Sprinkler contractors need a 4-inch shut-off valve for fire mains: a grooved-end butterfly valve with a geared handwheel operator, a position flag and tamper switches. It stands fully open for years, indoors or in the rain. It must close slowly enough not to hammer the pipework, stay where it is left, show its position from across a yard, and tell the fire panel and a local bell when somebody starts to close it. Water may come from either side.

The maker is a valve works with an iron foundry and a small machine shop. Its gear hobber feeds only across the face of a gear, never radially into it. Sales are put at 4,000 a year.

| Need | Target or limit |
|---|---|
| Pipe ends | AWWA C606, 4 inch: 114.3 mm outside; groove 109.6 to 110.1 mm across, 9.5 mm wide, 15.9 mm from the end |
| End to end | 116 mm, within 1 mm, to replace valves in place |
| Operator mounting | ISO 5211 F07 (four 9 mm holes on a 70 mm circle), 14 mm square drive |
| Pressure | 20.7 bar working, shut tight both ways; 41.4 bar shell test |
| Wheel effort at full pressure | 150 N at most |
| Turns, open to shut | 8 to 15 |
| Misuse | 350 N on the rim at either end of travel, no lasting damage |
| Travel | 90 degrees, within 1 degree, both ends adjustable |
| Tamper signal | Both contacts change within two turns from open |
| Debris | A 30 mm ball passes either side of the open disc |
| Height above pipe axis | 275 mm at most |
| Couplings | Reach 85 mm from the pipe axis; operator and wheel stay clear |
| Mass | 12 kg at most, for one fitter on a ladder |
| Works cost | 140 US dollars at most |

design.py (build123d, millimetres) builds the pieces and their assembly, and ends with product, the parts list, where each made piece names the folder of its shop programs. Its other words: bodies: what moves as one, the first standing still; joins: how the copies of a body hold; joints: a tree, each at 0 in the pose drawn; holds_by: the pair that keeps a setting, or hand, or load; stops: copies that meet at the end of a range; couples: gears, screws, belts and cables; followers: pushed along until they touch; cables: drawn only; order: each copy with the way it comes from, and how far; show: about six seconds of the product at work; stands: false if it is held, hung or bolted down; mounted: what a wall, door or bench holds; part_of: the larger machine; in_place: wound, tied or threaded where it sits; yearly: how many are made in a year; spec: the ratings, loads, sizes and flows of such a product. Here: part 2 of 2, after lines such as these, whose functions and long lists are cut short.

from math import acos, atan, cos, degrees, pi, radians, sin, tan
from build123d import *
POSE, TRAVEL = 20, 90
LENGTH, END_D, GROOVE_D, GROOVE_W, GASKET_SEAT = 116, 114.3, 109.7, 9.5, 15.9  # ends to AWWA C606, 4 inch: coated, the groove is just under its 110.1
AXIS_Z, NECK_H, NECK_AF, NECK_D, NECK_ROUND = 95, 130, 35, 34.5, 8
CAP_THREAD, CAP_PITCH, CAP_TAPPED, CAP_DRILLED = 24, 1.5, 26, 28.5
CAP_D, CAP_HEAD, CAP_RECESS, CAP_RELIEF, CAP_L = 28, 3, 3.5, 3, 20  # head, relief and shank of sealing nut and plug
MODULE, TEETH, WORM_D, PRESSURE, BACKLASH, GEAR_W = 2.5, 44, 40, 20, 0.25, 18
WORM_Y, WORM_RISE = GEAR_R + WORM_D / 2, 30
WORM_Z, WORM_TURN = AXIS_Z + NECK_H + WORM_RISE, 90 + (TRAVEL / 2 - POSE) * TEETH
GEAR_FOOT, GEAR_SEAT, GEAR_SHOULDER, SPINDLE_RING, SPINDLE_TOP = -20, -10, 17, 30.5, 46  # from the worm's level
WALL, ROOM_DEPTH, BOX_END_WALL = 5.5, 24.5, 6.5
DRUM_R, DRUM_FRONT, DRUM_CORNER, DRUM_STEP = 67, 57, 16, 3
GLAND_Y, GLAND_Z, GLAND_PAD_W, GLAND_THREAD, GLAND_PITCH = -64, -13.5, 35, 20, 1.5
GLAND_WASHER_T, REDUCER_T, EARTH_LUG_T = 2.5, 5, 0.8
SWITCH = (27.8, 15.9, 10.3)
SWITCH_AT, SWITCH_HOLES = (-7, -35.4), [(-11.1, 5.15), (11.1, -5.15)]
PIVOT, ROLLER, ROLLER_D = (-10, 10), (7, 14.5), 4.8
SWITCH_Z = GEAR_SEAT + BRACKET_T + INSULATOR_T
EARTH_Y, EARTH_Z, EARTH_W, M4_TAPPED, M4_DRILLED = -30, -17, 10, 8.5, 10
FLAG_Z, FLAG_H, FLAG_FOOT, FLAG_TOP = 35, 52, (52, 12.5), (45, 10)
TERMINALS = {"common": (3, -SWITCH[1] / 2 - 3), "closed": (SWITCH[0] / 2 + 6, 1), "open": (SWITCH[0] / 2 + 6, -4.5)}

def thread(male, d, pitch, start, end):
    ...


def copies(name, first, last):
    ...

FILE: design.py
def put(way, travel, *names):
    return {"put": list(names), "from": way, "travel": travel}


def group(name, first, *steps):
    return {"group": name, "steps": [{"put": [first]}, *steps]}


PIN_WAY = [0, sin(radians(WORM_TURN)), -cos(radians(WORM_TURN))]
MICROSWITCH = "roller lever microswitch, changeover, 250 V 5 A"
RED, BLACK = "#c8231c paint", "black paint"
PLATED, WRAPPED = {"finish": "zinc steel"}, {"material": "PTFE-lined bronze", "finish": "bronze"}

made = {"Body": ("ductile iron", BLACK), "Disc core": ("ductile iron", "cast iron"), "Disc skin": ("rubber EPDM", "black rubber"),
        "Upper stem": ("stainless steel 420", "stainless steel"), "Lower stem": ("stainless steel 420", "stainless steel"),
        "Sealing nut": ("brass C360", "brass"), "Plug": ("brass C360", "brass"), "Housing": ("ductile iron", RED), "Cover": ("ductile iron", RED),
        "Gasket": ("rubber NBR", "black rubber"),  # NBR wherever the gearbox's grease reaches, EPDM in the water
        "Gear segment": ("alloy steel 42CrMo4", "blackened steel"), "Worm": ("alloy steel 42CrMo4", "blackened steel"),  # their coat is manganese phosphate
        "Worm shaft": ("stainless steel 420", "stainless steel"), "Long bush": ("phosphor bronze", "bronze"), "Short bush": ("phosphor bronze", "bronze"),
        "Handwheel": ("cast iron", RED), "Flag": ("cast iron", "#e8d21a paint"), "Switch bracket": ("steel DC01", "zinc steel"), "Insulator": ("PET", "white plastic")}
bought = {"Neck bush": {"bought": "PTFE-lined wrapped bronze bush 18 x 20 x 25", **WRAPPED, "grams": 12}, "Boss bush": {"bought": "PTFE-lined wrapped bronze bush 18 x 20 x 15", **WRAPPED, "grams": 7},
          "Stem O-ring": {"bought": "ORING 14.5x2", "material": "rubber EPDM"}, **{f"{cap} O-ring": {"bought": "ORING 21.5x2", "material": "rubber EPDM"} for cap in ("Plug", "Nut")},
          "Spindle O-ring": {"bought": "ORING 16.5x2", "material": "rubber NBR"}, "Journal O-ring": {"bought": "ORING 30x2", "material": "rubber NBR"},
          "Shaft O-ring": {"bought": "ORING 9.5x1.5", "material": "rubber NBR"}, "Bush O-ring": {"bought": "ORING 13x1.5", "material": "rubber NBR"},
          **{f"M{d} washer": {"bought": f"split spring washer DIN 127 for M{d}", "material": "spring steel", **PLATED, "grams": grams} for d, grams in ((8, 2), (4, 0.2), (3, 0.1))},
          "Thrust washer": {"bought": "bronze thrust washer 12 x 24 x 1.5", "material": "phosphor bronze", "finish": "bronze", "grams": 4},
          "Flange bolt": {"bought": "ISO4017 M8x25", **PLATED}, "Cover screw": {"bought": "ISO4762 M8x30", **PLATED}, "Cover nut": {"bought": "ISO4032 M8", **PLATED},
          "Stop screw": {"bought": "ISO4026 M8x25"}, "Lock nut": {"bought": "ISO4035 M8"}, "Flag screw": {"bought": "ISO4026 M6x8", **PLATED},
          "M4 screw": {"bought": "ISO4762 M4x8", **PLATED}, "Switch screw": {"bought": "ISO4762 M3x25", **PLATED},
          "Worm pin": {"bought": "grooved pin ISO 8740 5 x 24", "material": "free-cutting steel 11SMnPb30", **PLATED, "grams": 4},
          "Shear pin": {"bought": "grooved pin ISO 8740 4 x 30", "material": "free-cutting steel 11SMnPb30", **PLATED, "grams": 3},
          "Switch": {"bought": MICROSWITCH, "material": "PBT-GF30 V0", "finish": "black plastic", "grams": 7},
          "Switch lever": {"bought": MICROSWITCH, "material": "stainless steel 304", "finish": "stainless steel", "grams": 1},
          "Earth lug": {"bought": "crimp ring terminal M4 for the earth lead", "material": "copper", "finish": "tin", "grams": 1},
          "Gland washer": {"bought": "nylon sealing washer for M20", "material": "PA6", "finish": "white plastic", "grams": 1},
          "Reducer": {"bought": "brass gland reducer M20x1.5 to M16x1.5", "material": "brass C360", "finish": "brass", "grams": 20,
                      "threads": [thread(True, GLAND_THREAD, GLAND_PITCH, 0, -10), thread(False, 16, GLAND_PITCH, REDUCER_T, -10)]},
          "Cable gland": {"bought": "polyamide cable gland M16x1.5, clamps 5 to 10 mm", "material": "PA6", "finish": "black plastic", "grams": 9,
                          "threads": [thread(True, 16, GLAND_PITCH, 0, -8)]}}
pieces = {name: {"folder": name.lower().replace(" ", "_"), "material": material, "finish": finish} for name, (material, finish) in made.items()} | bought
for name in ("Sealing nut", "Plug"):
    pieces[name]["threads"] = [thread(True, CAP_THREAD, CAP_PITCH, CAP_HEAD + CAP_RELIEF, CAP_HEAD + CAP_L)]
pieces["Body"]["threads"] = [thread(False, CAP_THREAD, CAP_PITCH, NECK_H - CAP_RECESS - CAP_RELIEF, NECK_H - CAP_TAPPED),
                             thread(False, CAP_THREAD, CAP_PITCH, CAP_RECESS + CAP_RELIEF - AXIS_Z, CAP_TAPPED - AXIS_Z)]

SHUT, OPEN = -POSE, TRAVEL - POSE
ABOVE, BELOW, FRONT, LEFT, RIGHT = [0, 0, 1], [0, 0, -1], [0, -1, 0], [-1, 0, 0], [1, 0, 0]
# Leads, 18 gauge, soldered to the terminals; the plain green one earths the housing by its own lug and screw.
# The gland's seal closes on them, and sealant fills the gaps between them
# Terminals are named for the released switch. Fully open, the cam presses both: white joins yellow, black joins orange; red (panel) and blue (bell) make on release
# Each row: colour, switch, terminal, then x of the loose end, y and z of its bend, y and z of its tip
LEADS = [("#e3c92a", 1, "open", -3, (-126, 264), (-100, 312)), ("#a82040", 1, "closed", -6, (-129, 264), (-100, 306)), ("#e2683c", 2, "open", 1, (-126, 263), (-84, 305)),
         ("#27509b", 2, "closed", 4, (-124, 267), (-84, 312)), ("#151515", 2, "common", -2, (-138, 268), (-119, 316)), ("#2f6d62", 0, "earth", 6, (-133, 264), (-106, 320)),
         ("#b4182c", 1, "closed", -5, (-144, 264), (-124, 316)), ("#eeeadc", 1, "common", 3, (-138, 267), (-116, 311)), ("#e3c92a", 1, "open", 1, (-139, 262), (-115, 314)),
         ("#eeeadc", 1, "common", 8, (-137, 266), (-114, 318))]
STRIPPED = 9  # bare, tinned length at each loose end
IN_GLAND = [(-2.4, 2.4), (0, 3.4), (2.4, 2.4), (3.4, 0), (1.15, 0), (2.4, -2.4), (-3.4, 0), (-1.15, 0), (-2.4, -2.4), (0, -3.4)]


def lead(colour, switch, terminal, x, bend, tip, place):
    u, v = place[0], WORM_Z + GLAND_Z + place[1]
    if switch:
        start = [a + b for a, b in zip(SWITCH_AT, TERMINALS[terminal])] + [WORM_Z + SWITCH_Z + (switch - 0.5) * SWITCH[2]]
        inside = [(start, FRONT if terminal == "common" else [1, -1, 0]), ([start[0] / 3 + u, WALL + 3.5 - DRUM_FRONT, WORM_Z + GEAR_SEAT + 2], BELOW)]
    else:
        inside = [([0, EARTH_Y - 14, WORM_Z + EARTH_Z + 1.6], FRONT)]
    knee = (bend[0] + (tip[0] - bend[0]) / 5, bend[1] + 15)
    out = [0, tip[0] - knee[0], tip[1] - knee[1]]
    way = [([u, GLAND_Y + 4, v], FRONT), ([u, GLAND_Y - 29, v], FRONT), ([x, *bend], ABOVE), ([x, *knee], out), ([x, *tip], out)]
    bare = [way[-1], (list(Vector(x, *tip) + Vector(out).normalized() * STRIPPED), out)]
    return [{"d": d, "finish": finish, "through": [["frame", at, toward] for at, toward in path]} for d, finish, path in ((2.3, colour + " plastic", inside + way), (1.1, "tin", bare))]


product = {
    "name": "Grooved butterfly valve, 4 inch, with gear operator and tamper switches",
    "yearly": 4000,
    "pieces": pieces,
    "bodies": {"frame": ["Body-1"],
               "disc": ["Disc core-1", "Disc skin-1", "Upper stem-1", "Stem O-ring-1", "Stem O-ring-2", "Spindle O-ring-1", "Gear segment-1", "Flag-1", "Flag screw-1",
                        "Lower stem-1"],
               "wheel": ["Worm shaft-1", "Worm-1", "Worm pin-1", "Shaft O-ring-1", "Handwheel-1", "Shear pin-1"],
               "lever 1": ["Switch lever-1"], "lever 2": ["Switch lever-2"]},
    "joins": [*[[name, "Body-1", "press"] for name in ("Boss bush-1", "Neck bush-1", "Neck bush-2")],
              ["Long bush-1", "Housing-1", "press"], ["Short bush-1", "Housing-1", "press"],
              ["Disc skin-1", "Disc core-1", "overmould"],
              ["Plug-1", "Body-1", "glue"], ["Sealing nut-1", "Body-1", "glue"], ["Flag screw-1", "Flag-1", "glue"],  # thread-locking compound, which a spanner undoes
              # Both butt joints are bedded in grease-proof polyurethane sealant, from the tab to the bush and its O-ring, just before the cover goes on
              ["Gasket-1", "Long bush-1", "glue"], ["Gasket-1", "Housing-1", "glue"],
              ["Worm pin-1", "Worm-1", "press"], ["Worm pin-1", "Worm shaft-1", "press"],
              ["Shear pin-1", "Handwheel-1", "press"], ["Shear pin-1", "Worm shaft-1", "press"]],
    "joints": [{"name": "wheel", "type": "hinge", "on": "frame", "moves": "wheel", "at": [0, WORM_Y, WORM_Z], "axis": LEFT, "range": [SHUT * TEETH, OPEN * TEETH]},
               {"name": "disc", "type": "hinge", "on": "frame", "moves": "disc", "at": [0, 0, AXIS_Z], "axis": ABOVE, "range": [SHUT, OPEN], "holds_by": ["Gear segment-1", "Worm-1"]},
               *[{"name": f"switch {k}", "type": "hinge", "on": "frame", "moves": f"lever {k}", "axis": BELOW, "range": [0, 12],  # free to bottomed; the cam presses it about 8
                  "at": [SWITCH_AT[0] + PIVOT[0], SWITCH_AT[1] + PIVOT[1], WORM_Z + SWITCH_Z + (k - 0.5) * SWITCH[2]]} for k in (1, 2)]],
    "couples": [{"follows": "disc", "drive": "wheel", "ratio": 1 / TEETH, "between": ["Gear segment-1", "Worm-1"]}],
    "followers": [{"joint": f"switch {k}", "between": [f"Switch lever-{k}", "Gear segment-1"], "toward": -1} for k in (1, 2)],
    "stops": [{"joint": "disc", "at": SHUT, "between": ["Gear segment-1", "Stop screw-1"]},
              {"joint": "disc", "at": OPEN, "between": ["Gear segment-1", "Stop screw-2"]}],
    "cables": [cable for row, place in zip(LEADS, IN_GLAND) for cable in lead(*row, place)],

    "order": [
        {"put": ["Body-1"]},
        put(BELOW, 50, "Boss bush-1"), put(ABOVE, 90, "Neck bush-1"), put(ABOVE, 60, "Neck bush-2"),
        group("disc", "Disc core-1", {"put": ["Disc skin-1"], "in_place": "poured"}),  # compression moulded and vulcanised on the core
        put(FRONT, 90, "@disc"), put(BELOW, 80, "Lower stem-1"),
        group("plug", "Plug-1", put(ABOVE, 35, "Plug O-ring-1")), put(BELOW, 40, "@plug"),
        group("stem", "Upper stem-1", put(ABOVE, 55, "Stem O-ring-1"), put(ABOVE, 45, "Stem O-ring-2")), put(ABOVE, 120, "@stem"),
        group("nut", "Sealing nut-1", put(BELOW, 25, "Nut O-ring-1")), put(ABOVE, 60, "@nut"),
        group("bush", "Long bush-1", put(RIGHT, 25, "Bush O-ring-1")),
        group("housing", "Housing-1", {"put": ["Short bush-1"], "path": [[-15, 0, 0], [-15, 0, 40]]}, put(LEFT, 55, "@bush"), put(ABOVE, 10, "Journal O-ring-1")), put(ABOVE, 35, "@housing"),
        group("gear", "Gear segment-1", put(ABOVE, 20, "Spindle O-ring-1")), put(ABOVE, 45, "@gear"),
        put(BELOW, 10, *copies("M8 washer", 1, 4)), put(BELOW, 28, *copies("Flange bolt", 1, 4)),  # once the gear has centred the housing on the stem
        {"put": ["Worm-1"], "path": [[0, 2.5, 0], [0, 2.5, 45]]}, put(ABOVE, 30, "Thrust washer-1"),
        group("shaft", "Worm shaft-1", put(LEFT, 70, "Shaft O-ring-1")), put(LEFT, 110, "@shaft"), put(PIN_WAY, 30, "Worm pin-1"),
        put(LEFT, 35, "Handwheel-1"), put(PIN_WAY, 35, "Shear pin-1"),  # the wheel now drives the disc while stops and switches are set
        put(ABOVE, 35, "Earth lug-1"), put(ABOVE, 35, "M4 washer-1"), put(ABOVE, 40, "M4 screw-1"),
        put(ABOVE, 30, "Switch bracket-1"), put(ABOVE, 30, *copies("M4 washer", 2, 3)), put(ABOVE, 30, *copies("M4 screw", 2, 3)),
        put(FRONT, 25, *copies("Stop screw", 1, 2)), {"put": copies("Lock nut", 1, 2), "path": [[0, -9, 0], [0, -9, 25]]},
        put(ABOVE, 30, "Insulator-1"), put(ABOVE, 30, "Switch-1", "Switch lever-1"), put(ABOVE, 30, "Switch-2", "Switch lever-2"),
        put(ABOVE, 10, *copies("M3 washer", 1, 2)), put(ABOVE, 35, *copies("Switch screw", 1, 2)),
        put(FRONT, 10, "Gland washer-1"), put(FRONT, 15, "Reducer-1"), put(FRONT, 15, "Cable gland-1"),
        put(ABOVE, 50, "Gasket-1"), put(ABOVE, 50, "Cover-1"), put(ABOVE, 35, *copies("Cover screw", 1, 4)),
        put(BELOW, 40, *copies("M8 washer", 5, 8)), put(BELOW, 40, *copies("Cover nut", 1, 4)),
        put(ABOVE, 15, "Flag-1"), put([-sin(radians(POSE)), cos(radians(POSE)), 0], 15, "Flag screw-1")],

    "show": [{"move": {"wheel": OPEN * TEETH}, "seconds": 2.5}, {"move": {"wheel": SHUT * TEETH}, "seconds": 3}, {"move": {"wheel": 0}, "seconds": 1}],
    "stands": False, "mounted": ["Body-1"], "part_of": "fire sprinkler main",
    "spec": {"size": [None, None, WORM_Z + FLAG_Z + FLAG_H], "grams": 10600,
             "mates": [["Body-1", "PCD 70"]],  # the operator's flange; what the pipe meets is the two grooved ends
             "work": [{"drive": "wheel", "by": "hand", "out": "disc", "travel": TRAVEL, "newtons": 70000}],
             "loads": [{"in": "Body-1", "bar": 20.7}, {"joint": "disc", "newton_metres": 70},
                       {"joint": "wheel", "newton_metres": 19}],
             "flows": [{"of": "water", "bar": 20.7, "in": [25, 3 - LENGTH / 2, AXIS_Z], "out": [25, LENGTH / 2 - 3, AXIS_Z],
                        "open": {"wheel": OPEN * TEETH}, "shut": {"wheel": SHUT * TEETH}, "bore": 35}]},  # the ball that passes on either side of the open disc
}
